We hire out cleaning equipment to hospitals, stations and offices, where it meets untrained users, unknown floors and daily van transport.
We need a self-driving robot that fogs rooms and corridors with liquid disinfectant.

1. Volume: 1,000 units a year.
2. It carries 16 litres of water-based chlorine or peroxide disinfectant, poured in from cans at no more than 900 mm above the floor.
3. It makes at least 2 litres of fog an hour, in droplets under 10 micrometres, to all sides and from at least 1.1 m up. Staff set the output by hand.
4. It runs 4.5 hours from a 24 V battery at an average of 150 W, fogging while it drives at 0.3 m/s. Top speed is 1 m/s.
5. It turns on the spot in a 750 mm aisle. Limits: 600 mm wide, 1,500 mm high.
6. Empty, it weighs no more than 55 kg, for two people to lift.
7. Full, it climbs and holds on 8 degree ramps, and crosses 15 mm door sills.
8. A stop button, or touching an obstacle ahead, stops it without relying on software, within 0.4 m from top speed on a level floor. Switched off, it can be pushed by hand.
9. It charges at our docks, even when flat: 29.4 V, 8 A, three sprung pins one above the other at 114 mm (negative), 139 mm (pilot) and 164 mm (positive). They stand 30 mm proud with 10 mm of travel. It may arrive 40 mm off centre.
10. Staff empty and rinse everything that holds liquid without tools.
11. Spilled or overflowing liquid must not reach the electrics.
12. It works indoors at 10 to 40 °C, in its own fog.
13. Operator switches fit 22.5 mm panel holes to IEC 60947-5-1, like our spares.

## Design

**Ramp, sill and stop in numbers**

I allow 48.4 kg empty, so 64.4 kg (632 N) full.

- Ramp: 632 × sin 8° = 88 N, plus 2% rolling drag, makes 100 N. On two wheels of 85 mm radius that is 4.3 N·m each.
- Holding there with the power off: 88 × 0.085 / 2 = 3.7 N·m each.
- Power: four fog oscillators take 4 × 24 V × 1.1 A = 106 W. Fan, computer, sensors, lights and held-off brakes add about 40 W. Driving at 0.3 m/s needs 4 W at the wheels. The 150 W is used up.

**The choices that shape the robot**

| Question | Taken | Set aside | Why it loses |
|---|---|---|---|
| Fog | 1.7 MHz piezo discs | Compressed-air nozzle, about 30 L/min at 3 bar | 69 W of ideal compression, about 170 W at 40% efficiency |
| Liquid over the discs | Shallow basin under the tank | Discs in the tank floor | The tank is 200 mm deep; the discs work under about 40 mm |
| Turning | Two driven wheels on the centre line | Steered front wheel, fixed rear axle | Turns about the rear axle; with that 155 mm behind the centre it sweeps 2 × (265 + 155) = 840 mm |
| Motors | Inside the wheels | Gearmotors inboard | Brake and axle block leave 36 mm beside the battery well |
| Floor contact | Sprung drive wheels, three fixed casters | Five fixed contacts | At a ramp's foot the drive wheels would hang up to 13 mm in the air |

For water, 1.7 MHz gives droplets of 0.34 × (8π × 0.072 / (1000 × (1.7×10⁶)²))^⅓ = 2.9 µm. Each disc makes 0.65 L/h. Three give 1.95, so there are four: 2.6 L/h.

From the floor up come battery and wheels, electronics, a slot for the lidar, the fogging unit, the tank, a 63 mm tube and a four-armed nozzle. The battery hangs in a pan 17 mm above the floor.

**Enough grip without lifting the casters**

Two springs of 2.35 N/mm press each wheel down with 110 N. With the wheel unit's own 40 N, each tyre carries 150 N. Travel is 15 mm each way, against the 13 mm of a ramp's foot or crest.

With both wheels on a 15 mm sill, each tyre carries 150 + 15 × 4.7 = 220 N, 440 N together. The empty robot weighs 475 N, so 35 N stay on the casters. That is thin: if the centre of gravity lies more than 11 mm off the axle line, one end lifts on the sill. Where it lies has to be worked out before release. This also settles the frame. Its five steel plates weigh about 19 kg; aluminium of the same thickness would save some 12 kg and leave 353 N, and the casters would lift.

**Drive wheel: needed against available**

| Item | Needed | Available |
|---|---|---|
| Motor, no reducer | 4.3 N·m | 5 rated, 12 peak |
| Spring-applied brake | 3.7 N·m | 5 |
| Cover bearing, 6003, in a sideways skid at a grip of 0.6 | (220 × 24.5 + 132 × 85) / 40.5 = 410 N | kilonewtons |
| Axle at the block's face, in the same skid | (220 × 47 + 132 × 85) / 280 = 77 MPa | C45, several times that |

**Holding the basin's level**

A float on a 70 mm arm works a 12 mm arm under the tank's valve. As the level drops, the float's weight lifts the stem with 2.1 N. Opening takes 1.3 N: 1 N of spring and 0.3 N from a full tank. Lift the tank off and the spring shuts the valve.

The tank breathes only through a pipe ending 535 mm above the floor, just over the working level. If the valve sticks, rising liquid closes that pipe and the flow stops. If a lid leaks as well, a standpipe at 545 mm takes the liquid, below the basin's rim at 550. A funnel and hose lead it past the electronics to the floor. The fan's air pipe ends at 575 mm.

**Stopping without the computer**

Button, key and bumper each stop the motor driver, drop the supply relay and let the brakes bite. Both brakes give 10 / 0.085 = 118 N, so 64.4 kg stops from 1 m/s in 0.27 m. The key's third position lifts the brakes from the battery for pushing. The dock's pilot pulls in the charge relay itself, so a flat robot charges.

**Pieces at 1,000 a year**

| Family | Material | Process | What it asks of the shape |
|---|---|---|---|
| Frame plates, risers, battery pan | Steel, 1.5 to 4.8 mm | Laser, bend, powder coat | Flat blanks, inside radii of one thickness |
| Posts, uprights, lugs | Aluminium or steel bar | Saw, tap; mill one notch in each upright | Constant section otherwise |
| Rims, motor covers | A356 | Gravity die cast, turn | Seats turned after casting |
| Axles | C45 | Turn, mill, grind | Flats for block and stator |
| Tyres | Natural rubber | Moulded onto the rim | Keying groove |
| Lower shells, skirt | ABS, 3 mm | Thermoform, trim | Both shells off one tool |
| Fogging unit, nozzle fittings | ABS | Injection mould | Draft, slides for side holes |
| Tank, lids, collar | PP | Injection mould; tank hot-gas welded | Bevel for the weld |
| Float, tube | PVC | Mould; cut from pipe | – |
| Valve stem | Stainless 316 | Turn | Foot, shank and groove from one bar |

The tank is PP and the float PVC because they stand chlorine and peroxide. The basin is moulded in one with its ABS housing, so ABS needs a soak test in both liquids.

Bought: motor kits, brakes, bearings, casters, battery, motor driver, computer, lidar, cameras, discs, fan, lifting grips, switches and drain tap. The robot's own circuit boards are to be varnished on both faces, with their plugs masked; the parts list doesn't ask for it yet.

**Cables, assembly and service**

Motor leads leave through the hollow axles and hang in loops for the spring travel. Cables cross the lidar slot in two ducts, whose lips stand 8 mm above the plate against spills. Two plugs join the fogging unit to the chassis.

The frame is built upward from the floor plate: wheels from below, then battery, tray, deck, top plate and skirt. The fogging unit is closed on the bench and lowered onto four holes. Shells, tank, lids, tube and nozzle follow. A wheel drops out downward after two keeper screws, once its leads are untied and unplugged behind the covers.

For cleaning, the tank lifts off and leaves the basin open. A tap 456 mm up drains the basin into a bucket, and most of the tank after it through its own valve.

**Check against the brief**

| Target | Verdict |
|---|---|
| 1,000 a year | Processes suit it; not costed |
| 16 L, filled below 900 mm | Met: 17.7 L up to the necks, less 1.7 L of chimney, hood and corners; top at 768 mm |
| Fog 2 L/h, under 10 µm | 2.6 L/h and 2.9 µm by calculation; to be tested with real disinfectants |
| All sides, above 1.1 m, set by hand | Met: four mouths at about 1.3 m, a knob; reach to be tested |
| 4.5 h at 150 W | Met on paper: 24 × 35 / 150 = 5.6 h, a fifth of it for losses and ageing; 28 Ah would give 4.48 h and leave nothing. The pan can hardly grow between axle blocks, casters and tray, so the pack has dense cells: 7 × 7 of size 21700, 5 Ah each, take 154 × 154 × 70 mm of its 165 × 168 × 78. To be tested |
| 1 m/s | Met: 112 rpm; the motor's 150 W at 5 N·m give 286 rpm |
| 750 mm aisle, 600 × 1,500 mm | Met: 530 × 1,340 mm |
| 55 kg | Met: 48.4 kg. The floor plate's edge, 36 mm up, could trap fingers, so two people lift by rubber grips in the lidar's slot, 278 mm up and 180 mm long. Each side takes 475 / 2 = 237 N, 91 mm out from the posts, which bends the slot plate to 237 × 91 / (176 × 3.04² / 6) = 80 MPa, a third of its yield. The changes still open have 55 − 48.4 = 6.6 kg to share, to be weighed |
| 8° ramp, climb and hold | Torque met; needs a grip of 0.33, to be tested on wet floors |
| 15 mm sill | Missed from a standstill when full: the front caster needs 234 N, and 300 N on the tyres at a grip of 0.6 gives 180. That climbs about 11 mm, and the drive wheels need a grip of tan 34.6° = 0.69 at the sill's edge. Larger casters and grippier tyres have to be worked out, which costs swing room and a higher tray. A run-up is to be tested |
| Stop in 0.4 m | To be tested on dry floors, from the button and the bumper: 0.27 m once the brakes bite, at a grip of 0.39, leaves 0.13 s for relay and brakes to act. Missed for obstacles that don't reach down to the bumper, 45 mm up |
| Pushed when off | Met while the battery keeps some charge, missed for a flat robot: the brakes need a hand release, which must spring back when let go so that it can't disable the stop. How one pull reaches both brakes, which move with the wheels, has to be worked out |
| Dock | Met: strips reach 56 mm each side and curve back 3 mm at 40 mm, within the pins' travel; the bumper stands only 6 mm ahead of them |
| Emptied without tools | Partly met: the tap leaves about 0.4 L in the tank, below the openings of the valve's strainer, and 2 mL over each disc. The tank has to be lifted off and tipped, and the rest wiped out |
| Liquid off the electrics | To be tested, after two changes: the basin's rim must hold the liquid on a ramp, and with the tank off, the air pipe stands open above the fan and needs a cap for rinsing |
| 40 °C, fog | To be tested once the boards are varnished, as only the air through the rear grille is filtered |
| 22.5 mm switches | Met: stop button and key sit in 22.5 mm holes, 64 mm apart |

Weak spots, all still open:

- Tank and fogging unit have no latches. They come off quickly, but must come off before the robot is tilted or loaded. Both need latches that open by hand and hold a full tank. Where these can grip has to be worked out: the skirt hides the unit's foot, and screws through the tank's wall would leak.
- The bumper covers the front half only, 34 to 45 mm up. It feels no overhangs and nothing behind. A contact guard over the full height in front and an edge behind must join the stop circuit, clear of lidar, cameras, strips, dock, knob and fog mouths, with the tank still free to lift off.
- The battery pan clears a sill by 2 mm, which worn casters or a dip before the sill can use up. How far larger casters can raise it has to be worked out.
- Across an 8° ramp the basin's surface reaches the overflow's mouth and may drip. The casters' triangle is also only 50 mm from the centre there, so the robot leans on a wheel spring. Both need a test with a full tank, after these changes: the standpipe within 10 / tan 8° = 71 mm of the middle, and two front casters as wide apart as the rear pair. Both have to be worked out: the top plate is open there and can't carry the funnel, and two front posts stand in the casters' swing. At the basin's ends the surface rises 125 × tan 8° = 18 mm, past the rim 15 mm above the breathing pipe's end, where only a foam gasket holds it. A higher rim or a shorter basin has to be worked out too.
- The valve spring is stainless 304, which chlorine can pit. It gives 1 N of the 1.3 N that shut a full tank when lifted, so it must change to a nickel alloy such as C-276, soak-tested in both liquids.

Still open, and not yet in the model that follows:

- Release waits for the latches, guard, rear edge, front casters, standpipe, basin rim, air pipe's cap, pan clearance, valve spring, varnish, centre of gravity, sill and the brakes' hand release.
- It also waits for the tests named above.

design.py (build123d, millimetres) builds the pieces and their assembly, and ends with product, the parts list, where each made piece names the folder of its shop programs. Its other words: bodies: what moves as one, the first standing still; joins: how the copies of a body hold; joints: a tree, each at 0 in the pose drawn; stops: copies that meet at the end of a range; followers: pushed along until they touch; rolls: how it runs on the floor; springs: their two ends; order: each copy with the way it comes from, and how far; show: about six seconds of the product at work; along: threaded on before the wire is fixed; carries: the load of its use; yearly: how many are made in a year; spec: the ratings, loads, sizes and flows of such a product; drives: what moves each axis; tools: tool points with their payload; harnesses: wires and cables with their ends, holds and runs, cut to length. Part 1 of 4:

FILE: design.py
"""Mobile disinfection spray robot: a round differential-drive chassis under an ultrasonic fogger. The front is -y."""
import functools
import math

from build123d import *


# Stock and walls
PLATE, SHEET, THIN = 4.76, 3.04, 1.52
WALL = 3
DRAFT = 0.6
PCB = 1.6
CLEAR = {3: 3.4, 4: 4.5, 5: 5.5, 6: 6.6, 10: 10.5}  # ISO 273 clearance holes

# Lower shell
SHELL_R, SHELL_BOTTOM, SHELL_TOP = 258, 33, 238
SHELL_MOUTH_R, SHELL_CROWN, SHELL_EDGE_R, SHELL_GAP = 220, 5, 7, 0.6
GROOVE_DEPTH, GROOVE_RUN, GROOVE_LIP_R, LIGHT_H, LIGHT_T = 2, 3.5, 12, 10, 2.5
LOWER_LIGHT_Z, UPPER_LIGHT_Z = 87, 335
LIGHT_TAIL_ANGLE, BUMPER_TAIL_ANGLE, TAIL_D, TAIL_LENGTH = 26, 30, 6, 12  # leads pass through the covers
BUMPER_R, BUMPER_Z, BUMPER_H, BUMPER_TAIL_Z = 265, 39.5, 11, 47
SHELL_SCREW_ANGLE, SHELL_SCREW_Z = 57, (122, 210)
LUG_ANGLES, LUG_SCREW_Z = (-40, -16, 16, 40, 93, -93), 60
STRIP_ARC, STRIP_END, STRIP_H, STRIP_T, STRIP_Z = 114, 6, 20, 1.21, (114, 139, 164)
STRIP_LEG, STRIP_SLOT = 7, (2.4, 20.8)  # both ends are folded back through slots in the shell
CARRIER_LENGTH, CARRIER_H = 110, 76
HATCH_LENGTH, HATCH_H, HATCH_T, HATCH_Z, HATCH_MARGIN = 240, 98, 2, 152, 8
HATCH_OPENING = (196, 72, 8)
CAMERA_Z, CAMERA_ANGLES, BEZEL_D, BEZEL_LENGTH, CAMERA_HOLE_D = 205, (0, 90, -90), 48, 21, 49
CAMERA_R, CAMERA_SCREW_PITCH, CAMERA_FOOT_R, CAMERA_PLUG_D = 237, 32, 224, 18

# Frame
FRAME_R, FLOOR_TOP, DECK_Z = 253, 41, 226
FLOOR_Z = FLOOR_TOP - PLATE
POST_AF, POST_LENGTH, TAP_DEPTH = 15.875, 59, 15
TRAY_Z = FLOOR_TOP + POST_LENGTH
TRAY_TOP, DECK_TOP = TRAY_Z + PLATE, DECK_Z + SHEET
CEILING_Z = DECK_TOP + POST_LENGTH
CEILING_TOP = CEILING_Z + SHEET
TRAY_R, BAY_X, BAY_Y = 228, 80, 90
BAR_W, BAR_D, BAR_FACE_R, LUG_LENGTH, SIDE_TAP_DEPTH = 15.875, 25.4, 254.85, 30, 9
UPRIGHT_LENGTH, NOTCH_LENGTH, NOTCH_DEPTH = DECK_Z - FLOOR_TOP, 22, 3
BAR_PINS, BAR_PIN_D, BAR_PIN_LENGTH, BAR_PIN_HOLE = [(4.5, 8.5), (-4.5, 8.5)], 3, 10, (3.1, 6)  # they place and clock each upright and lug
UPRIGHT_ANGLES = (SHELL_SCREW_ANGLE, -SHELL_SCREW_ANGLE, 180 - SHELL_SCREW_ANGLE, SHELL_SCREW_ANGLE - 180)
TRAY_POSTS = [(178, 106), (-178, 106), (178, -106), (-178, -106), (82, -175), (-82, -175), (0, 105)]
SLOT_POSTS = [(135, -98), (-135, -98), (135, 78), (-135, 78), (0, 160)]
DUCTS, DUCT_SIZE, DUCT_WALL, DUCT_SCREW_PITCH, DUCT_LIP = [(114, 137), (-114, 137)], (27, 50, 6), 2, 66, 8
GRIP_SIZE, GRIP_X = (20, 180, 10), 226  # ends above the lidar's window
MOUNT_Z, TOP_PLATE_SIZE, TOP_WINDOW = 400, (350, 270, 24), (170, 150, 20)
RISER_X, RISER_FLANGE, RISER_LENGTH, RISER_SCREW_OFFSET, RISER_SCREW_PITCH = 169, 28, 130, 18, 100
EAR_Y, EAR_Z, EAR_W, EAR_ROOT, EAR_TIP = 100, 384, 14, 40, 8
DOWEL_D, DOWEL_PITCH, DOWEL_LENGTH = 10, (280, 190), 20

# Battery and electronics
BATTERY_SIZE, BATTERY_Y, BATTERY_SOCKET_Y, BATTERY_WINDOW = (165, 168, 78), -6, 60, (34, 24, 6)
WELL_Z, WELL_X, WELL_FLANGE_X, WELL_SCREW_PITCH = 17, 86, 112, (204, 110)
WELL_LENGTH, WELL_END_Y, WELL_END_W, WELL_TAB_W, WELL_TAB_PITCH, WELL_SLOT = 172, 91, 166, 30, 110, (31.6, 5, 0.5)
WELL_HOLE_D, WELL_HOLE_PITCH, WELL_HOLE_Z = 4, 122, 26
PAD_SIZE, PAD_T = (140, 100, 5), 5
DRIVER_SIZE, DRIVER_Y, DRIVER_SCREW_PITCH = (150, 96, 31), -105, (80, 108)
COMPUTER_SIZE, COMPUTER_Y, COMPUTER_SCREW_PITCH = (130, 110, 42), -10, (110, 122)
FOOT_T = 3
SPEAKER_AT, SPEAKER_SCREW_PITCH, ANTENNA_AT = (-120, -150), 62, (120, -160)
LIDAR_Y, LIDAR_H, LIDAR_FOOT, LIDAR_FOOT_H, LIDAR_SCREW_PITCH, LIDAR_HOLE_D = -155, 55, (64, 64, 4), 9, 56, 22
POWER_BOARD, POWER_BOARD_Y = (150, 90), 163
CONTROLLER_BOARD, CONTROLLER_Y = (96, 66), 2
BOARD_MARGIN, STANDOFF_D, STANDOFF_LENGTH = 5, 4.2, 12

# Drive wheels; a wheel's own z points outward from its middle plane
WHEEL_D, WHEEL_W, TRACK = 170, 36, 390
AXLE_Z = WHEEL_D / 2
RIM_D, RIM_BORE, RIM_MOUTH, RIM_FLOOR, RIM_BACK, RIM_NOSE = 146, 128, -19, 20, 25, 33
COVER_FACE, COVER_INSIDE, HUB_BOSS_D, COVER_SCREW_R, COVER_SCREWS = -23, -17, 42, 68.5, 6
INNER_BEARING, INNER_BEARING_Z = (17, 35, 10, 22.8), -21  # 6003 to ISO 15
OUTER_BEARING, OUTER_BEARING_Z = (15, 32, 9, 20.4), RIM_FLOOR  # 6002 to ISO 15
NIP = 0.01  # a side: the bearings' housings are N7
STACK_Z, STACK_W, STATOR_D, STATOR_SLOTS, MAGNETS, YOKE_R = -7, 20, 114.6, 27, 30, 30
HALL_R, HALL_PITCH, HALL_BOARD_Z = 56.3, 40, -12.8  # in the mouths of every third slot, 120 electrical degrees apart
PRELOAD_GAP, TYRE_KEY = 1, (6, 1.5)  # room for the bearings' wave washer; groove that keys the tyre
BRAKE_D, BRAKE_BACK, BRAKE_FACE, BRAKE_DISC_D, BRAKE_DISC_Z, BRAKE_DISC_T = 84, -47, -24, 72, -28, 3.8
BRAKE_PIN_D, BRAKE_PIN_LENGTH, BRAKE_PIN_R, BRAKE_PIN_Z = 4, 14, 24, -31.5
AXLE_END, AXLE_SHOULDER, STATOR_SEAT_Z = -75, -33, 7
STUB_D, COLLAR_D, STATOR_SEAT_D, AXLE_BORE, STUB_FLAT, STATOR_FLAT = 15, 22, 20, 8, 6.5, 9
LEAD_SLOT, LEAD_SLOT_Z, SLIP = (15, 7), -2, 0.03

# Suspension and casters
TRAVEL, GUIDE_PITCH = 15, 80
GUIDE_D = 9.525
BLOCK_SIZE, UPPER_BLOCK_H, GUIDE_SEAT, GUIDE_COUNTERBORE = (25.4, 110, 50.8), 19.05, (9.6, 4), (10, 6)
GUIDE_SPIGOT, GUIDE_WASHER = (8, 3.5), (5.3, 15, 2)  # each foot stands in a hole that is reamed in the jig
GUIDE_X = TRACK / 2 + BRAKE_BACK - BLOCK_SIZE[0] / 2
BLOCK_TOP, UPPER_BLOCK_Z = AXLE_Z + BLOCK_SIZE[2] / 2, DECK_Z - UPPER_BLOCK_H
GUIDE_LENGTH = UPPER_BLOCK_Z + GUIDE_SEAT[1] - FLOOR_TOP
BUSH_D, BUSH_LENGTH, UPPER_SCREW_PITCH = 12.7, 19.05, 36
KEEPER_LENGTH, KEEPER_PITCH, KEEPER_POCKET, KEEPER_POCKET_Z = 42, 28, 44, -7
KEEPER_Z = AXLE_Z - (STUB_D - SLIP) / 2 - BAR_W
WHEEL_OPENING, BRAKE_OPENING, AXLE_OPENING = (67, WHEEL_D + 4, 8), (26, BRAKE_D + 4, 3), (44, 48, 5)  # a wheel drops out through these
STOP_BORE, STOP_D = 10, 14
REBOUND_LENGTH = AXLE_Z - BLOCK_SIZE[2] / 2 - TRAVEL - FLOOR_TOP
SPRING_D, SPRING_WIRE, SPRING_COILS, SPRING_FREE = 20, 2.2, 18, 120  # 150 N on each tyre, 220 N on a 15 mm sill: the dry robot stays on its casters
SPRING_FITTED = UPPER_BLOCK_Z - BLOCK_TOP
BUMP_LENGTH = SPRING_FITTED - TRAVEL
CASTERS, CASTER_D, CASTER_TRAIL, CASTER_HOLE_R = [(0, -172), (113, 155), (-113, 155)], 75, 18, 64

# Skirt
SKIRT_BOTTOM, SKIRT_KNEE, SKIRT_TOP = 287, 344, 442
SKIRT_R, SKIRT_DRAFT = 259, 2.7  # the rim leans and the light ring lies on a step
SKIRT_CROWN, SKIRT_CORNER_BAND, SKIRT_PLAY, SKIRT_HOLE_D = (364, 284, 22), 5, 1, 3.8
DIP_Z, DIP_W, DIP_R, SHOULDER_R, CROWN_R, KNEE_BLEND_R = 414, 268, 26, 8, 5, 10
SWITCH_PAD, SWITCH_Z, SWITCH_PITCH = (124, 56), 378, 64
SWITCH_HOLE_D, SWITCH_DEPTH = 22.5, 42  # IEC 60947-5-1 panel hole

# Atomizer base
BODY_W, BODY_CHAMFER, SEAM_Z, SEAM_CHAMFER = 350, 12, 542, 1
BODY_D = 270  # holds 16 litres
STEP_H, STEP_PLAY = 8, 0.5
BASE_TOP = SEAM_Z + STEP_H
PANEL_SIZE, PANEL_T, PANEL_Z = (140, 96, 9), 1, 486
KNOB_D, KNOB_TOP_D, KNOB_H, KNOB_LIFT = 37, 30, 18, 2
KNOB_FLUTES, FLUTE_R, FLUTE_DEPTH = 36, 1.2, 0.4
POT_HOLE_D, POT_SHAFT_D, KNURL_TEETH, KNURL_DEPTH = 7.2, 6, 18, 0.3  # M7 bush and 6 mm shaft with 18 teeth
BASIN_SIZE, BASIN_FLOOR = (250, 140, 16), 495
SEAT_Z = BASIN_FLOOR - WALL - 8
TRANSDUCER_R, DISC_D, DISC_T, SEAL_D, SEAL_H, MIST_HOLE_D, CLAMP_PITCH = 33, 25, 1.2, 30, 9.4, 20, 45
FAN_X, FAN_SIZE, FAN_T, FAN_PITCH, AIR_PIPE_TOP = -88, 60, 25, 50, 575  # the pipe stays dry at a tilt of 13 degrees
LEVEL_SWITCH_AT = (-66, -52)
PILLAR_PITCH, PILLAR_FOOT = (302, 100), MOUNT_Z + 8
GRILLE_SIZE, GRILLE_OPENING, GRILLE_Z, GRILLE_T = (140, 84, 6), (128, 72, 3), 480, 2.5
SOCKETS, SOCKET_D = [(45, 20), (-45, 20)], 16
MIST_BOARD, OSCILLATOR_BOARD, MIST_BOARD_Y, MIST_BOARD_Z, OSCILLATOR_X = (116, 46), (70, 46), 102, 537, 106
SINK_SIZE, SINK_BASE, SINK_FINS, SINK_FIN_T, SINK_Y, TRANSISTOR_HOLE_Z = (48, 18, 130), 7, 8, 1.5, 6, 18  # 2.5 K/W in the fan's draught
SINK_SCREW_PITCH, TAB_T, TAB_HOLE_D, TAB_PAD_T, TAB_BUSH = 30, 1.3, 3.6, 0.2, (6.2, 1.2)  # TO-220 tab, its pad and its bush's flange
SINK_VENT, SINK_POCKET_H, COVER_RIB_PITCH = (46, 10, 2), 12, 140
FILTER_SIZE, FILTER_T = (118, 66, 3), 5
GASKET_INSIDE, GASKET_W, GASKET_T = (254, 144, 18), 6, 3
VALVE_AT, VALVE_ARM, FLOAT_ARM, PIVOT_Z, PIVOT_D = (88, 50), 12, 70, 530, 4
FLOAT_SWING = (-7.4, 13.9)  # the lever falls 1.5 clear of the shut valve
FLOAT_D, FLOAT_H, LEVER_W, LEVER_TOP, LEVER_NOSE, LEVER_PIP, CLEVIS_W = 62, 18, 12, 6, 4, 2, 20
CLEVIS_PEG_D, CLEVIS_PEG_PITCH = 3, 14
STEM_D, STEM_FOOT, STEM_NECK_D, STEM_GUIDE, POPPET_D, POPPET_T = 4, (10, 2), 3, 12, 18, 3
VALVE_SEAT_D, VALVE_SEAT_H = 14.5, 0.8  # the spring shuts it with 1 N, a full tank with 0.3 N more; the float lifts 2.1 N
VALVE_SPRING_D, VALVE_WIRE, VALVE_COILS, VALVE_SPRING_FREE = 8.4, 0.5, 9, 20
STRAINER_BORE, STRAINER_H = 24, 17

# Drain: a hose from the basin's floor to a tap in the rear wall, above a bucket's rim
SUMP_AT, SUMP_SOCKET, COCK_X, COCK_Z, COCK_THREAD, COCK_SHANK, COCK_PLUG_Z = (110, 48), 10, 147, 456, 14, 14, 13

# Overflow, for faults only: a standpipe in the basin, a downpipe, a funnel on the chassis and a hose to the floor
DRAIN_AT, STANDPIPE_D, STANDPIPE_BORE, STANDPIPE_Z, OVERFLOW_Z = (108, 16), 12, 8, BASIN_FLOOR - 12, 545
DOWNPIPE_D, DOWNPIPE_Z, DOWNPIPE_HOLE_D = 14.4, MOUNT_Z - 8, 17
FUNNEL_D, FUNNEL_KNEE, FUNNEL_DEPTH, FUNNEL_SPOUT, FUNNEL_FLANGE, FUNNEL_SCREW_PITCH = 22, 18, 26, 10, 3.6, 40
HOSE_D, HOSE_BORE, OUTLET_AT, OUTLET_HOLE_D = 8, 6, (124, 74), 12

# Tank, tube and nozzle
TANK_TOP, TANK_EDGE_R = 768, 36
TANK_FLOOR_Z = BASE_TOP + 2
TANK_WALL, TANK_FOOT_WALL, TANK_SHOULDER_Z = 3.6, 2.5, TANK_FLOOR_Z + 11  # the floor's rim stops on the shoulder between the two walls
FLOOR_INSET, STEP_INSET = TANK_FOOT_WALL + 0.15, TANK_FOOT_WALL + STEP_PLAY
WELD_BEVEL, STEP_CHAMFER = 2, 2.5  # a pass of 3 mm rod fills the bevel and leaves a leg of 3.2; the base's step clears one of 5
HOOD_SIZE, HOOD_TOP = (64, 100, 20), AIR_PIPE_TOP + 16
TANK_PEG_D, TANK_PEG_LENGTH = 19.8, 45  # they jam in the housing's pillars before the tank tilts 5 degrees
VALVE_Z = PIVOT_Z + LEVER_TOP + LEVER_PIP
VALVE_SPRING_FITTED = TANK_FLOOR_Z - VALVE_Z - STEM_FOOT[1]
WINDOW_SIZE, WINDOW_Z, WINDOW_FLANGE = (20, 128), 655, 5
LID_SIZE, LID_X = (82, 170, 6), 98
FILL_SIZE, FILL_NECK = (68, 140, 10), 10
FINGER_NOTCH, FINGER_DEPTH = (40, 80, 3), 18  # two fingers reach 12 under each lid's rear end; the notch drains to the back
FINGER_NOTCHES = [(side * LID_X, FILL_SIZE[1] / 2 + WALL + FINGER_NOTCH[1] / 2) for side in (1, -1)]
LID_CORD_D, LID_GLAND, LID_GLAND_Z = 3, (2.1, 4), -4.5  # the sponge cord is squeezed by a third, and 15 N lift the lid's end
# The shut tank breathes only through a pipe that ends between the basin's working level and its overflow:
# should the valve stick, the rising liquid closes the pipe and the flow stops.
VENT_AT, VENT_D, VENT_BORE, VENT_Z, VENT_LENGTH, VENT_BOSS_H = (24, 58), 10, 7, OVERFLOW_Z - 10, 227, 12
COLLAR_AF, COLLAR_TOP_AF, COLLAR_BAND, COLLAR_H = 112, 84, 14, 39
COLLAR_BORE, COLLAR_SOCKET, CHIMNEY_LIP_R = 63.4, 75, 34.6  # the bored socket reaches down into the chimney
COLLAR_SPIGOT = COLLAR_SOCKET + WALL - COLLAR_H
COLLAR_KEY_R, COLLAR_KEY_T, COLLAR_LUG, COLLAR_LUG_H = 50, 1.4, (2, 7, 0.6), 4
TUBE_D, TUBE_WALL, TUBE_LENGTH = 63, 2, 540  # ISO 1452 pipe, 63 x 2
TUBE_Z, TUBE_LEAD_IN, TUBE_LEAD_ANGLE = TANK_TOP + COLLAR_H - COLLAR_SOCKET, 2, 30  # both ends are chamfered for the O-rings
TUBE_TOP = TUBE_Z + TUBE_LENGTH
HEIGHT, NOZZLE_TURN = 1340, 7
NOZZLE_FOOT_D, FOOT_SKIRT, HUB_D, HUB_Z, HUB_H, HUB_WALL = 96, 10, 88, TUBE_TOP + 3, 45, 2.4
ARM_SIZE, ARM_WALL, ARM_RISE, ARM_START, ARM_SOCKET_END, ARM_END = (43, 33, 3), 1.5, 13, 60, 78, 171
PORT_SIZE, PORT_Z = (32, 28, 3), 19.7
ARM_ROOT_Z = HEIGHT - ARM_END * math.sin(math.radians(ARM_RISE)) - ARM_SIZE[1] / 2 * math.cos(math.radians(ARM_RISE))

ON_BASE = (Align.CENTER, Align.CENTER, Align.MIN)
HANGING = (Align.CENTER, Align.CENTER, Align.MAX)
CUT = Mode.SUBTRACT


# Features that many pieces share

def lean(height, angle=DRAFT):
    return height * math.tan(math.radians(angle))


def around(radius, angle):
    """The point at an angle from the front, toward +x."""
    return radius * math.sin(math.radians(angle)), -radius * math.cos(math.radians(angle))


def corners(pitch, centre=(0, 0)):
    return [(centre[0] + i * pitch[0] / 2, centre[1] + j * pitch[1] / 2) for i in (1, -1) for j in (1, -1)]


def pair(pitch, centre=(0, 0), along="x"):
    return [(centre[0] + i * pitch / 2 * (along == "x"), centre[1] + i * pitch / 2 * (along == "y")) for i in (1, -1)]


def board_holes(size, centre=(0, 0)):
    return corners((size[0] - 2 * BOARD_MARGIN, size[1] - 2 * BOARD_MARGIN), centre)


def grown(size, by):
    """A rounded rectangle (width, depth, radius), offset all round."""
    return size[0] + 2 * by, size[1] + 2 * by, max(size[2] + by, 0.5)


def radial(radius, angle, z):
    """A place on the round covers: its z points outward, its y up."""
    return Rot(0, 0, angle) * Pos(0, -radius, z) * Rot(90, 0, 0)


def outline(points, plane=Plane.XZ):
    """A closed sketch through points; a third number rounds that corner."""
    with BuildSketch(plane) as sketch:
        with BuildLine():
            Polyline([p[:2] for p in points], close=True)
        make_face()
        for p in points:
            if len(p) == 3:
                fillet(sketch.vertices().sort_by_distance((p[0], p[1], 0))[0], p[2])
    return sketch.sketch


def rounded(size, z=0, plane=Plane.XY):
    with BuildSketch(plane.offset(z)) as sketch:
        RectangleRounded(*size)
    return sketch.sketch


def obround(size, by=0, z=0, plane=Plane.XY):
    with BuildSketch(plane.offset(z)) as sketch:
        SlotOverall(max(size) + 2 * by, min(size) + 2 * by, rotation=90 * (size[1] > size[0]))
    return sketch.sketch


def spun(points, arc=360):
    """A half section (r, z) revolved about z; less than a full turn is centred on the front."""
    with BuildPart() as body:
        revolve(outline(points, Plane.XZ.rotated((0, 0, -90 - arc / 2))), Axis.Z, arc)
    return body.part


def ring(bore, outside, z0, z1, arc=360):
    return spun([(bore / 2, z0), (outside / 2, z0), (outside / 2, z1), (bore / 2, z1)], arc)


def tapered(size, z0, z1, draft=DRAFT, plane=Plane.XY):
    """A rounded block that has its size at z0 and narrows toward z1."""
    with BuildPart() as body:
        loft([rounded(size, z0, plane), rounded(grown(size, -lean(abs(z1 - z0), draft)), z1, plane)], ruled=True)
    return body.part


def put(shape, places, mode=Mode.ADD):
    with Locations(*places):
        add(shape, mode=mode)


def pierce(points, d):
    with Locations(*points):
        Circle(d / 2, mode=CUT)


TAP_DRILL = {3: 2.5, 4: 3.3, 5: 4.2, 6: 5, 8: 6.8}
TAP_RUN_OUT = 3


def tapped(d, depth):
    """A blind tapped hole down from z = 0, with its core hole and drill point."""
    core, floor = TAP_DRILL[d] / 2, -depth - TAP_RUN_OUT
    return spun([(0, 0), (d / 2, 0), (d / 2, -depth), (core, -depth), (core, floor), (0, floor - 0.6 * core)])


def drilled(d, depth):
    """A blind hole down from z = 0, with its drill point."""
    return spun([(0, 0), (d / 2, 0), (d / 2, -depth), (0, -depth - 0.3 * d)])


def screw_boss(screw, height):
    """A moulded boss for a thread-forming screw, from its mouth at z = 0 up to its root."""
    return spun([(0.4 * screw, 0), (screw + 0.2, 0), (screw + 0.2 + lean(height, 1), height), (0.4 * screw - lean(height), height)])


def bent_section(line, t, plane=Plane.XZ):
    """The section of a strip bent along a middle line, with inside radii of one thickness."""
    points = [Vector(*p) for p in line]
    ways = [(b - a).normalized() for a, b in zip(points, points[1:])]
    sides = {1: [], -1: []}
    for p, a, b in zip(points, ways[:1] + ways, ways + ways[-1:]):
        mitre = Vector(-(a + b).Y, (a + b).X) / (1 + a.dot(b))
        for side, edge in sides.items():
            corner, turn = p + mitre * side * t / 2, side * a.cross(b).Z
            edge.append((corner.X, corner.Y) if abs(turn) < 1e-6 else (corner.X, corner.Y, t if turn > 0 else 2 * t))
    return outline(sides[1] + sides[-1][::-1], plane)


# Frame

BAR_R = BAR_FACE_R - BAR_D / 2
UPRIGHTS = [around(BAR_R, a) for a in UPRIGHT_ANGLES]
LUGS = [around(BAR_R, a) for a in LUG_ANGLES]
FLOOR_PINS = [tuple((Rot(0, 0, a) * Pos(x, y - BAR_R)).position)[:2] for a in UPRIGHT_ANGLES + LUG_ANGLES for x, y in BAR_PINS]
GUIDES = corners((2 * GUIDE_X, GUIDE_PITCH))
UPPER_SCREWS = corners((2 * GUIDE_X, UPPER_SCREW_PITCH))
WELL_SCREWS = corners(WELL_SCREW_PITCH, (0, BATTERY_Y))
DRIVER_SCREWS = corners(DRIVER_SCREW_PITCH, (0, DRIVER_Y))
STANDOFFS = board_holes(POWER_BOARD, (0, POWER_BOARD_Y)) + board_holes(CONTROLLER_BOARD, (0, CONTROLLER_Y))
COMPUTER_SCREWS = corners(COMPUTER_SCREW_PITCH, (0, COMPUTER_Y))
SPEAKER_SCREWS = pair(SPEAKER_SCREW_PITCH, SPEAKER_AT)
CAMERA_FEET = [tuple((Rot(0, 0, a) * Pos(p)).position)[:2] for a in CAMERA_ANGLES for p in pair(CAMERA_SCREW_PITCH, (0, -CAMERA_FOOT_R))]
DUCT_SCREWS = [p for duct in DUCTS for p in pair(DUCT_SCREW_PITCH, duct, "y")]
LIDAR_SCREWS = corners((LIDAR_SCREW_PITCH, LIDAR_SCREW_PITCH), (0, LIDAR_Y))
DECK_TAPS = COMPUTER_SCREWS + SPEAKER_SCREWS + CAMERA_FEET + DUCT_SCREWS + LIDAR_SCREWS
RISER_FEET = corners((2 * (RISER_X + RISER_SCREW_OFFSET), RISER_SCREW_PITCH))
RISER_HEADS = corners((2 * (RISER_X - RISER_SCREW_OFFSET), RISER_SCREW_PITCH))
RISER_H = MOUNT_Z - SHEET - CEILING_TOP
FUNNEL_SCREWS = pair(FUNNEL_SCREW_PITCH, DRAIN_AT, "y")
SINK_VENTS = corners((2 * OSCILLATOR_X, 2 * (MIST_BOARD_Y + SINK_Y + SINK_SIZE[1]) - SINK_VENT[1]))
WELL_H = FLOOR_Z - WELL_Z
RISER_LINE = [(-RISER_FLANGE, RISER_H - SHEET / 2), (0, RISER_H - SHEET / 2), (0, SHEET / 2), (RISER_FLANGE, SHEET / 2)]
WELL_LINE = [(-WELL_FLANGE_X, WELL_H - THIN / 2), (-WELL_X, WELL_H - THIN / 2), (-WELL_X, THIN / 2),
             (WELL_X, THIN / 2), (WELL_X, WELL_H - THIN / 2), (WELL_FLANGE_X, WELL_H - THIN / 2)]
WELL_END_LINE = [(WELL_LENGTH / 2, THIN / 2), (WELL_END_Y, THIN / 2), (WELL_END_Y, WELL_H - 0.3)]
BRACKET_LINE = [(-22, DECK_Z - CAMERA_Z - THIN / 2), (-THIN / 2, DECK_Z - CAMERA_Z - THIN / 2), (-THIN / 2, -14)]


def make_floor_plate():
    with BuildPart() as plate:
        with BuildSketch() as plan:
            Circle(FRAME_R)
            pierce(CASTERS, 2 * CASTER_HOLE_R)
            for x, y in CASTERS[1:]:  # the rear casters swing out to the shell
                with Locations(Pos(x, y) * Rot(0, 0, math.degrees(math.atan2(y, x)))):
                    Rectangle(100, 90, align=(Align.MIN, Align.CENTER), mode=CUT)
            fillet([v for v in plan.vertices() if v.Y > 1 and abs(math.hypot(v.X, v.Y) - FRAME_R) < 0.01], 3)
            with Locations((0, BATTERY_Y)):
                RectangleRounded(BATTERY_SIZE[0] + 2, BATTERY_SIZE[1] + 2, 8, mode=CUT)
            with Locations(*pair(TRACK)):
                RectangleRounded(*WHEEL_OPENING, mode=CUT)
            with Locations(*pair(TRACK + BRAKE_BACK + BRAKE_FACE)):
                RectangleRounded(*BRAKE_OPENING, mode=CUT)
            with Locations(*pair(2 * GUIDE_X)):
                RectangleRounded(*AXLE_OPENING, mode=CUT)
            with Locations(*corners((WELL_TAB_PITCH, 2 * WELL_END_Y - THIN - 0.6 + WELL_SLOT[1]), (0, BATTERY_Y))):
                RectangleRounded(*WELL_SLOT, mode=CUT)
            pierce(UPRIGHTS + LUGS + TRAY_POSTS, CLEAR[6])
            pierce(FLOOR_PINS, BAR_PIN_D)
            pierce(GUIDES, GUIDE_SPIGOT[0])
            pierce([OUTLET_AT], OUTLET_HOLE_D)
            pierce(WELL_SCREWS, 4)
        extrude(amount=PLATE)
    return plate.part


def make_tray():
    """Carries the casters below and the electronics above."""
    with BuildPart() as tray:
        with BuildSketch() as plan:
            Circle(TRAY_R)
            with Locations(*pair(2 * BAY_X + TRAY_R)):
                Rectangle(TRAY_R, 2 * BAY_Y, mode=CUT)
            fillet(plan.vertices(), 8)
            with Locations((0, BATTERY_SOCKET_Y)):
                RectangleRounded(*BATTERY_WINDOW, mode=CUT)
            pierce(CASTERS, CLEAR[10])
            pierce(TRAY_POSTS, CLEAR[6])
            pierce(DRIVER_SCREWS, 4)
            pierce(STANDOFFS, STANDOFF_D)
        extrude(amount=PLATE)
    return tray.part


def make_deck():
    with BuildPart() as deck:
        with BuildSketch():
            Circle(FRAME_R)
            with Locations(*[Rot(0, 0, a) * Pos(0, -FRAME_R) for a in CAMERA_ANGLES]):
                RectangleRounded(36, 2 * (FRAME_R - CAMERA_R + 1), 3, mode=CUT)
            with Locations(*DUCTS):
                RectangleRounded(*grown(DUCT_SIZE, 0.3), mode=CUT)
            pierce([(0, LIDAR_Y)], LIDAR_HOLE_D)
            pierce(UPRIGHTS + UPPER_SCREWS + SLOT_POSTS, CLEAR[6])
            pierce(DECK_TAPS, 3)
        extrude(amount=SHEET)
    return deck.part


def make_slot_plate():
    with BuildPart() as plate:
        with BuildSketch():
            Circle(FRAME_R + 2)
            with Locations(*DUCTS):
                RectangleRounded(*DUCT_SIZE, mode=CUT)
            pierce(SLOT_POSTS, CLEAR[6])
            pierce(RISER_FEET, 5)
        extrude(amount=SHEET)
    return plate.part


def make_lifting_grip():
    """Hangs under the slot plate from z = 0; hands reach it through the lidar's slot."""
    with BuildPart() as grip:
        Box(*GRIP_SIZE, align=HANGING)
        fillet(grip.edges().filter_by(Axis.Y).group_by(Axis.Z)[0], 8)
    return grip.part


@functools.cache
def ear_seats():
    """Where the top plate's four ears meet the inside of the skirt: (point, outward normal)."""
    room = skirt_body(WALL)
    return [room.find_intersection_points(Axis((0, y, EAR_Z), (x, 0, 0)))[-1] for x, y in corners((2, 2 * EAR_Y))]


def skirt_screw_seats():
    return [Location(Plane(skirt_body().find_intersection_points(Axis(p, n))[-1][0], z_dir=n)) for p, n in ear_seats()]


def ear_line():
    """An ear's middle line, outward from the screw and up from the plate's underside."""
    normal = ear_seats()[0][1]
    across, up = math.hypot(normal.X, normal.Y), normal.Z
    depth = SHEET / 2 + 0.25  # the flat ear bears on the curved skin by its edges
    x, z = -across * depth, EAR_Z - MOUNT_Z + SHEET - up * depth
    knee = x - (SHEET / 2 - z) * up / across
    return [(knee - EAR_ROOT, SHEET / 2), (knee, SHEET / 2), (x + EAR_TIP * up, z - EAR_TIP * across)]


def ear_places():
    return [Pos(p.X, p.Y) * Rot(0, 0, math.degrees(math.atan2(n.Y, n.X))) for p, n in ear_seats()]


def top_plate_plan():
    with BuildSketch() as plan:
        RectangleRounded(*TOP_PLATE_SIZE)
        RectangleRounded(*TOP_WINDOW, mode=CUT)
        pierce(corners(DOWEL_PITCH), DOWEL_D + 1)
        pierce([DRAIN_AT], FUNNEL_D - 2)
        with Locations(*SINK_VENTS):
            RectangleRounded(*SINK_VENT, mode=CUT)
    return plan.sketch


def make_top_plate():
    with BuildPart() as ear:
        extrude(bent_section(ear_line(), SHEET), EAR_W / 2, both=True)
    with BuildPart() as plate:
        extrude(top_plate_plan(), SHEET)
        put(ear.part, ear_places())
        with Locations(*RISER_HEADS):
            Hole(2.5)
        with Locations(*FUNNEL_SCREWS):
            Hole(1.5)
        with Locations(*[Plane(p - Vector(0, 0, MOUNT_Z - SHEET), z_dir=n) for p, n in ear_seats()]):
            Cylinder(1.5, 3 * SHEET, mode=CUT)
    return plate.part


def make_riser():
    with BuildPart() as riser:
        extrude(bent_section(RISER_LINE, SHEET), RISER_LENGTH / 2, both=True)
        with Locations(*corners((2 * RISER_SCREW_OFFSET, RISER_SCREW_PITCH))):
            Hole(CLEAR[5] / 2)
    return riser.part


def make_battery_well():
    """A closed pan; the tabs of its end walls lead a knock into the floor plate."""
    with BuildPart() as end_wall:
        extrude(bent_section(WELL_END_LINE, THIN, Plane.YZ), WELL_END_W / 2, both=True)
        with Locations(*[(x, *WELL_END_LINE[-1]) for x, _ in pair(WELL_TAB_PITCH)]):
            Box(WELL_TAB_W, THIN, PLATE, align=ON_BASE)
        with Locations(*[radial(WELL_END_Y, 180, WELL_HOLE_Z - WELL_Z) * Pos(p) for p in pair(WELL_HOLE_PITCH)]):
            Hole(WELL_HOLE_D / 2)
    with BuildPart() as well:
        extrude(bent_section(WELL_LINE, THIN), WELL_LENGTH / 2, both=True)
        put(end_wall.part, [Rot(0, 0, a) for a in (0, 180)])
        with Locations(*corners(WELL_SCREW_PITCH)):
            Hole(CLEAR[4] / 2)
    return well.part


def make_battery_pad():
    with BuildPart() as pad:
        extrude(rounded(PAD_SIZE), PAD_T)
    return pad.part


def make_camera_bracket():
    with BuildPart() as bracket:
        extrude(bent_section(BRACKET_LINE, THIN), BEZEL_D / 2, both=True)
        with Locations(*pair(CAMERA_SCREW_PITCH, (CAMERA_FOOT_R - CAMERA_R, 0), "y")):
            Hole(CLEAR[3] / 2)
        with BuildSketch(Plane.YZ):
            Circle(CAMERA_PLUG_D / 2)
            with Locations(*pair(CAMERA_SCREW_PITCH)):
                Circle(CLEAR[3] / 2)
        extrude(amount=-THIN, mode=CUT)
    return bracket.part


def make_upright():
    with BuildPart() as upright:
        Box(BAR_W, BAR_D, UPRIGHT_LENGTH, align=ON_BASE)
        with Locations((0, -BAR_D / 2, LOWER_LIGHT_Z - FLOOR_TOP)):  # clears the shell's light groove
            Box(BAR_W, 2 * NOTCH_DEPTH, NOTCH_LENGTH, mode=CUT)
        put(tapped(6, TAP_DEPTH), [Rot(180, 0, 0), Pos(0, 0, UPRIGHT_LENGTH)], CUT)
        put(tapped(4, SIDE_TAP_DEPTH), [radial(BAR_D / 2, 0, z - FLOOR_TOP) for z in SHELL_SCREW_Z], CUT)
        put(drilled(*BAR_PIN_HOLE), [Pos(p) * Rot(180, 0, 0) for p in BAR_PINS], CUT)
    return upright.part


def make_shell_lug():
    with BuildPart() as lug:
        Box(BAR_W, BAR_D, LUG_LENGTH, align=ON_BASE)
        Hole(TAP_DRILL[6] / 2)
        put(tapped(6, TAP_DEPTH), [Rot(180, 0, 0)], CUT)
        put(tapped(4, SIDE_TAP_DEPTH), [radial(BAR_D / 2, 0, LUG_SCREW_Z - FLOOR_TOP)], CUT)
        put(drilled(*BAR_PIN_HOLE), [Pos(p) * Rot(180, 0, 0) for p in BAR_PINS], CUT)
    return lug.part


def make_post():
    with BuildPart() as post:
        with BuildSketch():
            RegularPolygon(POST_AF / 2, 6, major_radius=False)
        extrude(amount=POST_LENGTH)
        put(tapped(6, TAP_DEPTH), [Rot(180, 0, 0), Pos(0, 0, POST_LENGTH)], CUT)
    return post.part


def make_cable_duct():
    """Lines the holes of deck and slot plate, and hides the cables from the lidar; its lip keeps spills out."""
    top, bottom = POST_LENGTH + SHEET + DUCT_LIP, -SHEET - 1
    with BuildPart() as duct:
        add(tapered(DUCT_SIZE, 0, top))
        add(tapered(DUCT_SIZE, 0, bottom, 2))
        add(tapered((DUCT_SIZE[0] + 8, DUCT_SCREW_PITCH + 14, 8), 0, FOOT_T, 2))
        add(tapered(grown(DUCT_SIZE, -DUCT_WALL), bottom, top), mode=CUT)
        with Locations(*pair(DUCT_SCREW_PITCH, along="y")):
            Hole(CLEAR[3] / 2)
    return duct.part


def make_drain_funnel():
    """Hangs under the top plate from z = 0; the hose is cemented into its spout."""
    r, hose, knee, tip = FUNNEL_D / 2, HOSE_D / 2, -FUNNEL_KNEE, -FUNNEL_DEPTH - FUNNEL_SPOUT
    with BuildPart() as funnel:
        add(tapered((FUNNEL_D + 8, FUNNEL_SCREW_PITCH + 12, 8), 0, -FUNNEL_FLANGE, 2))
        add(spun([(0, 0), (r + 2, 0), (r + 1.8, knee - 1), (hose + 2.2, -FUNNEL_DEPTH), (hose + 2, tip), (0, tip)]))
        add(spun([(0, 0), (r, 0), (r - 0.2, knee), (HOSE_BORE / 2, 1 - FUNNEL_DEPTH), (HOSE_BORE / 2, -FUNNEL_DEPTH), (hose + 0.05, -FUNNEL_DEPTH),
                  (hose + 0.15, tip), (0, tip)]), mode=CUT)
        with Locations(*pair(FUNNEL_SCREW_PITCH, along="y")):
            Hole(CLEAR[3] / 2)
    return funnel.part


def make_outlet_grommet():
    r, bore = OUTLET_HOLE_D / 2 + 0.1, HOSE_D / 2
    with BuildPart() as grommet:
        revolve(outline([(bore, -2), (r, -2), (r + 1, 0), (r, 0), (r, PLATE), (r + 2, PLATE), (r + 2, PLATE + 2, 1), (bore, PLATE + 2)]), Axis.Z)
    return grommet.part


# Hub motor

AXLE_TIP = OUTER_BEARING_Z + OUTER_BEARING[2]
AXLE_BORE_DEPTH = LEAD_SLOT_Z + LEAD_SLOT[0] / 2 - AXLE_END
STACK_END = STACK_Z + STACK_W
COVER_BOSS_Z = INNER_BEARING_Z + INNER_BEARING[2]
RIM_TAP_DEPTH = 10
COVER_HOLES = [around(COVER_SCREW_R, k * 360 / COVER_SCREWS) for k in range(COVER_SCREWS)]
BRAKE_PINS = [around(BRAKE_PIN_R, k * 120) for k in range(3)]
TIP_SEAT_D, TIP_SHOULDER = OUTER_BEARING[0] - 0.012, OUTER_BEARING_Z - PRELOAD_GAP  # g6: the inner ring slides under the wave washer
AXLE_STUB_SIDE = [((STUB_D - SLIP) / 2 - 0.5, AXLE_END), ((STUB_D - SLIP) / 2, AXLE_END + 0.5), ((STUB_D - SLIP) / 2, AXLE_SHOULDER),
                  (INNER_BEARING[0] / 2 - 0.3, AXLE_SHOULDER), (INNER_BEARING[0] / 2, AXLE_SHOULDER + 0.8),
                  (INNER_BEARING[0] / 2, COVER_BOSS_Z), (COLLAR_D / 2, COVER_BOSS_Z)]
AXLE_TIP_SIDE = [(TIP_SEAT_D / 2 - 0.5, AXLE_TIP), (TIP_SEAT_D / 2, AXLE_TIP - 1), (TIP_SEAT_D / 2, TIP_SHOULDER),
                 ((STATOR_SEAT_D - SLIP) / 2 - 0.5, TIP_SHOULDER), ((STATOR_SEAT_D - SLIP) / 2, TIP_SHOULDER - 0.5),
                 ((STATOR_SEAT_D - SLIP) / 2, STATOR_SEAT_Z), (COLLAR_D / 2, STATOR_SEAT_Z)]
RIM_INSIDE = [(RIM_BORE / 2 + 0.5, RIM_MOUTH), (RIM_BORE / 2, RIM_MOUTH + 0.5), (RIM_BORE / 2, STACK_END), (RIM_BORE / 2 - 2, STACK_END),
              (RIM_BORE / 2 - 2, RIM_FLOOR), (OUTER_BEARING[1] / 2 + 0.5, RIM_FLOOR), (OUTER_BEARING[1] / 2 - NIP, RIM_FLOOR + 0.5),
              (OUTER_BEARING[1] / 2 - NIP, AXLE_TIP), (13, AXLE_TIP), (13, AXLE_TIP + 1)]
RIM_OUTSIDE = [(HUB_BOSS_D / 2 - 2, RIM_NOSE), (HUB_BOSS_D / 2 + 6, RIM_BACK), (RIM_D / 2 - 5, RIM_BACK), (RIM_D / 2, RIM_BACK - 5)]
COVER_OUTSIDE = [(HUB_BOSS_D / 2 - 0.5, COVER_BOSS_Z), (HUB_BOSS_D / 2, COVER_BOSS_Z - 0.5), (HUB_BOSS_D / 2, COVER_INSIDE),
                 (RIM_BORE / 2 - SLIP - 0.5, COVER_INSIDE), (RIM_BORE / 2 - SLIP, COVER_INSIDE - 0.5), (RIM_BORE / 2 - SLIP, RIM_MOUTH),
                 (RIM_D / 2, RIM_MOUTH), (RIM_D / 2, COVER_FACE)]
COVER_BORE = [(INNER_BEARING[1] / 2 + 0.5, COVER_BOSS_Z), (INNER_BEARING[1] / 2 - NIP, COVER_BOSS_Z - 0.5),
              (INNER_BEARING[1] / 2 - NIP, INNER_BEARING_Z), (14, INNER_BEARING_Z), (14, COVER_FACE)]


def make_axle():
    with BuildPart() as axle:
        revolve(outline([(0, AXLE_END), *AXLE_STUB_SIDE, *AXLE_TIP_SIDE[::-1], (0, AXLE_TIP)]), Axis.Z)
        floor = AXLE_END + AXLE_BORE_DEPTH
        revolve(outline([(0, AXLE_END), (AXLE_BORE / 2 + 0.5, AXLE_END), (AXLE_BORE / 2, AXLE_END + 0.5), (AXLE_BORE / 2, floor),
                         (0, floor + 0.3 * AXLE_BORE)]), Axis.Z, mode=CUT)
        for flat, z0, z1 in ((STUB_FLAT, AXLE_END, AXLE_SHOULDER), (STATOR_FLAT, STATOR_SEAT_Z, OUTER_BEARING_Z)):
            with Locations((flat, 0, z0)):
                Box(5, COLLAR_D, z1 - z0, align=(Align.MIN, Align.CENTER, Align.MIN), mode=CUT)
        extrude(obround(LEAD_SLOT, plane=Plane((0, 0, LEAD_SLOT_Z), (0, 0, 1), (1, 0, 0))), COLLAR_D, mode=CUT)
    return axle.part


def tyre_key():
    return ring(RIM_D - 2 * TYRE_KEY[1], RIM_D, -TYRE_KEY[0] / 2, TYRE_KEY[0] / 2)


def make_rim():
    with BuildPart() as rim:
        revolve(outline([(RIM_D / 2, RIM_MOUTH), *RIM_INSIDE, (0, RIM_INSIDE[-1][1]), (0, RIM_NOSE), *RIM_OUTSIDE]), Axis.Z)
        add(tyre_key(), mode=CUT)
        put(tapped(4, RIM_TAP_DEPTH), [Pos(*p, RIM_MOUTH) * Rot(180, 0, 0) for p in COVER_HOLES], CUT)
    return rim.part


def make_motor_cover():
    with BuildPart() as cover:
        revolve(outline(COVER_OUTSIDE + COVER_BORE[::-1]), Axis.Z)
        with Locations(*COVER_HOLES):
            Hole(CLEAR[4] / 2)
        with Locations(*BRAKE_PINS):
            Hole(BRAKE_PIN_D / 2 - NIP)
    return cover.part


def make_tyre():
    bore, half = RIM_D / 2, WHEEL_W / 2
    with BuildPart() as tyre:
        revolve(outline([(bore, -half), (WHEEL_D / 2, -half, 3), (WHEEL_D / 2, half, 3), (bore, half)]), Axis.Z)
        add(tyre_key())
    return tyre.part


def make_stator():
    with BuildPart() as stator:
        with BuildSketch(Plane.XY.offset(STACK_Z)):
            Circle(STATOR_D / 2)
            Circle(STATOR_D / 2 - 2.5, mode=CUT)
            with PolarLocations(STATOR_D / 2, STATOR_SLOTS, 180 / STATOR_SLOTS):
                Rectangle(8, 2.5, mode=CUT)
            with PolarLocations(45.5, STATOR_SLOTS):
                Rectangle(20, 4)
            Circle(YOKE_R + 7)
            Circle(YOKE_R, mode=CUT)
        extrude(amount=STACK_W)
        with BuildSketch(Plane.XY.offset(STACK_Z - 4)):  # the coils
            with PolarLocations(46.5, STATOR_SLOTS):
                Rectangle(15, 8.4)
        extrude(amount=STACK_W + 8)
        add(spun([(0, STATOR_SEAT_Z), (YOKE_R + 1, STATOR_SEAT_Z), (YOKE_R + 1, STATOR_SEAT_Z + 4), (15, STATOR_SEAT_Z + 4),
                  (15, RIM_FLOOR - 2), (0, RIM_FLOOR - 2)]))
        with BuildSketch():
            Circle(STATOR_SEAT_D / 2)
            split(bisect_by=Plane.YZ.offset(STATOR_FLAT + SLIP), keep=Keep.BOTTOM)
        extrude(amount=RIM_FLOOR, mode=CUT)
    return stator.part


def make_magnet_ring():
    with BuildPart() as rotor:
        with BuildSketch(Plane.XY.offset(STACK_Z)):
            Circle(RIM_BORE / 2 - SLIP)
            Circle(STATOR_D / 2 + 0.7, mode=CUT)
            with PolarLocations(STATOR_D / 2 + 1.7, MAGNETS):
                Rectangle(4, 1.5, mode=CUT)
        extrude(amount=STACK_W)
        chamfer(rotor.edges().filter_by(GeomType.CIRCLE).group_by(SortBy.RADIUS)[-1], 0.5)
    return rotor.part


def make_wheel_sensor():
    """A board over the coil heads, with three Hall sensors that face the magnets, the encoder's read head and the lead outlet."""
    back = HALL_BOARD_Z + PCB
    with BuildPart() as sensor:
        with Locations(Rot(0, 0, 90)):
            add(ring(2 * YOKE_R - 4, STATOR_D, HALL_BOARD_Z, back, 100))
            add(ring(2 * YOKE_R + 2, 2 * YOKE_R + 12, back, STACK_Z, 100))
            add(ring(2 * YOKE_R - 4, 2 * YOKE_R + 6, COVER_INSIDE + 1, HALL_BOARD_Z, 20))
            add(ring(2 * YOKE_R - 4, 2 * YOKE_R - 0.2, back, STACK_Z + 6, 14))
        with Locations((0, 0, back)), PolarLocations(HALL_R, 3, 180 / STATOR_SLOTS - HALL_PITCH, 3 * HALL_PITCH):
            Box(1.5, 2.4, STACK_Z + 4 - back, align=ON_BASE)
    return sensor.part


def make_brake_magnet():
    """Coil, springs, armature and counter plate; its bore has the axle's flat."""
    gap = BRAKE_DISC_T / 2 + 0.1
    with BuildPart() as magnet:
        add(spun([(0, BRAKE_BACK), (BRAKE_D / 2, BRAKE_BACK, 1), (BRAKE_D / 2, BRAKE_FACE, 1), (BRAKE_PIN_R + 4, BRAKE_FACE),
                  (BRAKE_PIN_R + 4, AXLE_SHOULDER), (0, AXLE_SHOULDER)]))
        add(ring(2 * BRAKE_PIN_R, BRAKE_DISC_D + 2, BRAKE_DISC_Z - gap, BRAKE_DISC_Z + gap), mode=CUT)
        with BuildSketch():
            Circle(STUB_D / 2)
            split(bisect_by=Plane.YZ.offset(STUB_FLAT + SLIP), keep=Keep.BOTTOM)
        extrude(amount=BRAKE_BACK, mode=CUT)
    return magnet.part

def make_brake_disc():
    """Lined on both faces; it floats on three pins in the motor's cover."""
    with BuildPart() as disc:
        Cylinder(BRAKE_DISC_D / 2, BRAKE_DISC_T)
        Hole(BRAKE_PIN_R - 5)
        with Locations(*BRAKE_PINS):
            Hole(BRAKE_PIN_D / 2 + 0.05)
    return disc.part


def make_wave_washer():
    """The room that its waves fill as fitted."""
    return make_sleeve(OUTER_BEARING[0] + 0.2, STATOR_SEAT_D, PRELOAD_GAP)


def make_lead_grommet():
    with BuildPart() as grommet:
        revolve(outline([(3, -3), (5, -3), (6, 0), (AXLE_BORE / 2 + 0.15, 0), (AXLE_BORE / 2 + 0.15, 6), (3.6, 7), (3, 7)]), Axis.Z)
    return grommet.part


def make_code_ring():
    with BuildPart() as code:
        add(spun([(HUB_BOSS_D / 2 + SLIP, 0.5), (HUB_BOSS_D / 2 + 0.5, 0), (YOKE_R - 2.6, 0), (YOKE_R - 2.6, 5), (HUB_BOSS_D / 2 + SLIP, 5)]))
    return code.part


def make_bearing_ring(bearing, outer):
    bore, outside, width, parting = bearing
    with BuildPart() as race:
        add(ring(parting + 0.1, outside, 0, width) if outer else ring(bore, parting, 0, width))
        chamfer(race.edges().filter_by(GeomType.CIRCLE).group_by(SortBy.RADIUS)[-1 if outer else 0], 0.3)
    return race.part


# Suspension and casters

def make_axle_block():
    with BuildPart() as block:
        Box(*BLOCK_SIZE)
        with Locations(*pair(GUIDE_PITCH, along="y")):
            Hole(BUSH_D / 2)
        chamfer(block.edges().filter_by(GeomType.CIRCLE), 0.3)
        for width, ceiling in ((STUB_D, STUB_FLAT), (KEEPER_POCKET, KEEPER_POCKET_Z)):
            with Locations((0, 0, ceiling)):
                Box(BLOCK_SIZE[0], width, BLOCK_SIZE[2], align=HANGING, mode=CUT)
        put(tapped(6, TAP_DEPTH), [Pos(*p, KEEPER_POCKET_Z) * Rot(180, 0, 0) for p in pair(KEEPER_PITCH, along="y")], CUT)
    return block.part


def make_axle_keeper():
    """Draws the axle's flat up against its block."""
    with BuildPart() as keeper:
        Box(BAR_D, KEEPER_LENGTH, BAR_W, align=ON_BASE)
        with Locations(*pair(KEEPER_PITCH, along="y")):
            Hole(CLEAR[6] / 2)
    return keeper.part


def make_upper_block():
    with BuildPart() as block:
        Box(*BLOCK_SIZE[:2], UPPER_BLOCK_H, align=ON_BASE)
        with Locations(*pair(GUIDE_PITCH, along="y")):
            Cylinder(GUIDE_SEAT[0] / 2, GUIDE_SEAT[1], align=ON_BASE, mode=CUT)
            with Locations((0, 0, UPPER_BLOCK_H)):
                CounterBoreHole(CLEAR[5] / 2, GUIDE_COUNTERBORE[0] / 2, GUIDE_COUNTERBORE[1])
        with Locations(*pair(UPPER_SCREW_PITCH, along="y")):
            Hole(3)
    return block.part


GUIDE_FOOT = [((GUIDE_SPIGOT[0] - SLIP) / 2 - 0.4, -GUIDE_SPIGOT[1]), ((GUIDE_SPIGOT[0] - SLIP) / 2, 0.4 - GUIDE_SPIGOT[1]),
              ((GUIDE_SPIGOT[0] - SLIP) / 2, 0), (GUIDE_D / 2, 0)]


def make_guide():
    with BuildPart() as guide:
        revolve(outline([(0, -GUIDE_SPIGOT[1]), *GUIDE_FOOT, (GUIDE_D / 2, GUIDE_LENGTH), (0, GUIDE_LENGTH)]), Axis.Z)
        chamfer(guide.edges().filter_by(GeomType.CIRCLE).sort_by(Axis.Z)[-1], 0.4)
        put(tapped(5, TAP_DEPTH), [Pos(0, 0, -GUIDE_SPIGOT[1]) * Rot(180, 0, 0), Pos(0, 0, GUIDE_LENGTH)], CUT)
    return guide.part


def make_sleeve(bore, outside, length):
    with BuildPart() as sleeve:
        Cylinder(outside / 2, length, align=ON_BASE)
        Hole(bore / 2)
    return sleeve.part


def make_bush():
    """Its bore is sized with a mandrel after pressing."""
    return make_sleeve(GUIDE_D + 0.08, BUSH_D + 0.05, BUSH_LENGTH)


def make_bump_stop():
    """Stands on the axle block and guides the spring; it meets the upper block at the end of the travel."""
    return make_sleeve(STOP_BORE, STOP_D, BUMP_LENGTH)


def make_rebound_stop():
    return make_sleeve(STOP_BORE, STOP_D, REBOUND_LENGTH)


def make_wheel_spring():
    return make_sleeve(SPRING_D - 2 * SPRING_WIRE, SPRING_D, SPRING_FITTED)


def make_caster_stem():
    with BuildPart() as stem:
        with BuildSketch():
            RegularPolygon(9.5, 6, major_radius=False)
        extrude(amount=-6)
        add(spun([(0, -40), (5, -40), (5, 19), (4, 20), (0, 20)]))
    return stem.part


def make_caster_body():
    axle = Pos(0, CASTER_TRAIL, CASTER_D / 2 - TRAY_Z) * Rot(0, 90, 0)
    with BuildPart() as body:
        add(spun([(0, -6), (16, -6, 2), (16, -16), (11, -22), (11, -55), (0, -55)]))
        with Locations(axle):
            Cylinder(29, 22.4)
            with Locations(Rot(0, 0, -100)):  # the hood over both wheels
                add(ring(50, CASTER_D + 5, -11.2, 11.2, 110))
                add(ring(CASTER_D + 4, CASTER_D + 9, -25, 25, 110))
            Hole(4.05)
        Cylinder(5.05, 40.5, align=HANGING, mode=CUT)
    return body.part


def make_caster_wheels():
    half = [(4, 11.6), (CASTER_D / 2, 11.6, 4), (CASTER_D / 2, 26, 5), (27, 26), (25, 24), (0, 24)]
    with BuildPart() as wheels:
        revolve(outline(half + [(p[0], -p[1], *p[2:]) for p in half[::-1]]), Axis.Z)
    return wheels.part


# Lower covers

def shell_section(inset=0, bottom=SHELL_BOTTOM):
    """Half section of the drum, with its light groove and crowned top."""
    r, half = SHELL_R - inset, LIGHT_H / 2 + lean(inset, 15)
    return [(0, bottom), (r, bottom), (r, LOWER_LIGHT_Z - half - GROOVE_RUN, GROOVE_LIP_R - inset), (r - GROOVE_DEPTH, LOWER_LIGHT_Z - half),
            (r - GROOVE_DEPTH, LOWER_LIGHT_Z + half), (r, LOWER_LIGHT_Z + half + GROOVE_RUN, GROOVE_LIP_R - inset),
            (r, SHELL_TOP - inset - lean(r - SHELL_MOUTH_R, SHELL_CROWN), SHELL_EDGE_R - inset),
            (0, SHELL_TOP - inset + lean(SHELL_MOUTH_R, SHELL_CROWN))]


def arc_angle(length, radius):
    return math.degrees(length / radius)


HATCH_SCREWS = [(arc_angle(x, SHELL_R + HATCH_T / 2), z)
                for x, z in corners((HATCH_LENGTH - 2 * HATCH_MARGIN, HATCH_H - 2 * HATCH_MARGIN), (0, HATCH_Z))]
INSERT_D = 6
STRIP_ANGLE = arc_angle(STRIP_ARC / 2, SHELL_R + STRIP_T / 2)
STRIP_END_LINE = [(0, 0), (STRIP_END, 0), tuple(Vector(STRIP_END, 0) + Vector(around(STRIP_LEG, STRIP_ANGLE)))[:2]]
STRIP_ENDS = [radial(SHELL_R + STRIP_T / 2, side * STRIP_ANGLE, 0) * Rot(0, 0, 90 - 90 * side) for side in (1, -1)]
STRIP_SLOTS = [((place * Pos(STRIP_END, 0)).position.X, z) for place in STRIP_ENDS for z in STRIP_Z]
# Radial holes (angle, height, diameter); each half is built facing the front
SHELL_HOLES = [(a, z, CLEAR[4]) for a in UPRIGHT_ANGLES[:2] for z in SHELL_SCREW_Z] + [(LIGHT_TAIL_ANGLE, LOWER_LIGHT_Z, TAIL_D + 1)]
FRONT_HOLES = (SHELL_HOLES + [(a, LUG_SCREW_Z, CLEAR[4]) for a in LUG_ANGLES[:4]] + [(0, z, CLEAR[4]) for z in STRIP_Z]
               + [(BUMPER_TAIL_ANGLE, BUMPER_TAIL_Z, TAIL_D + 1)])
REAR_HOLES = SHELL_HOLES + [(a - 180, LUG_SCREW_Z, CLEAR[4]) for a in LUG_ANGLES[4:]] + [(a, z, INSERT_D) for a, z in HATCH_SCREWS]


def shell_half(holes):
    with BuildPart() as half:
        add(spun(shell_section(), 180))
        add(spun(shell_section(WALL)), mode=CUT)
        Hole(SHELL_MOUTH_R)
        split(bisect_by=Plane.XZ.offset(SHELL_GAP / 2))
        with Locations(Pos(0, 0, CAMERA_Z) * Rot(0, 90, 0)):
            Hole(CAMERA_HOLE_D / 2)
        for angle, z, d in holes:
            with Locations(radial(SHELL_R, angle, z)):
                Cylinder(d / 2, 20, mode=CUT)
    return half.part


def make_front_shell():
    with BuildPart() as shell:
        add(shell_half(FRONT_HOLES))
        with Locations(radial(SHELL_R, 0, CAMERA_Z)):
            Cylinder(CAMERA_HOLE_D / 2, 20, mode=CUT)
        with BuildSketch(Plane.XZ), Locations(*STRIP_SLOTS):
            SlotOverall(*STRIP_SLOT[::-1], rotation=90)
        extrude(amount=SHELL_R, mode=CUT)
    return shell.part


def make_rear_shell():
    with BuildPart() as shell:
        add(shell_half(REAR_HOLES))
        extrude(rounded(HATCH_OPENING, plane=Plane(radial(0, 0, HATCH_Z))), SHELL_R + 1, mode=CUT)
    return shell.part


def curved_plate(inside_r, t, length, height):
    return ring(2 * inside_r, 2 * (inside_r + t), -height / 2, height / 2, arc_angle(length, inside_r + t / 2))


def make_hatch():
    with BuildPart() as hatch:
        add(curved_plate(SHELL_R, HATCH_T, HATCH_LENGTH, HATCH_H))
        fillet(hatch.edges().group_by(SortBy.LENGTH)[0], HATCH_MARGIN)
        with Locations(*[radial(SHELL_R, a, z - HATCH_Z) for a, z in HATCH_SCREWS]):
            Hole(CLEAR[4] / 2)
    return hatch.part
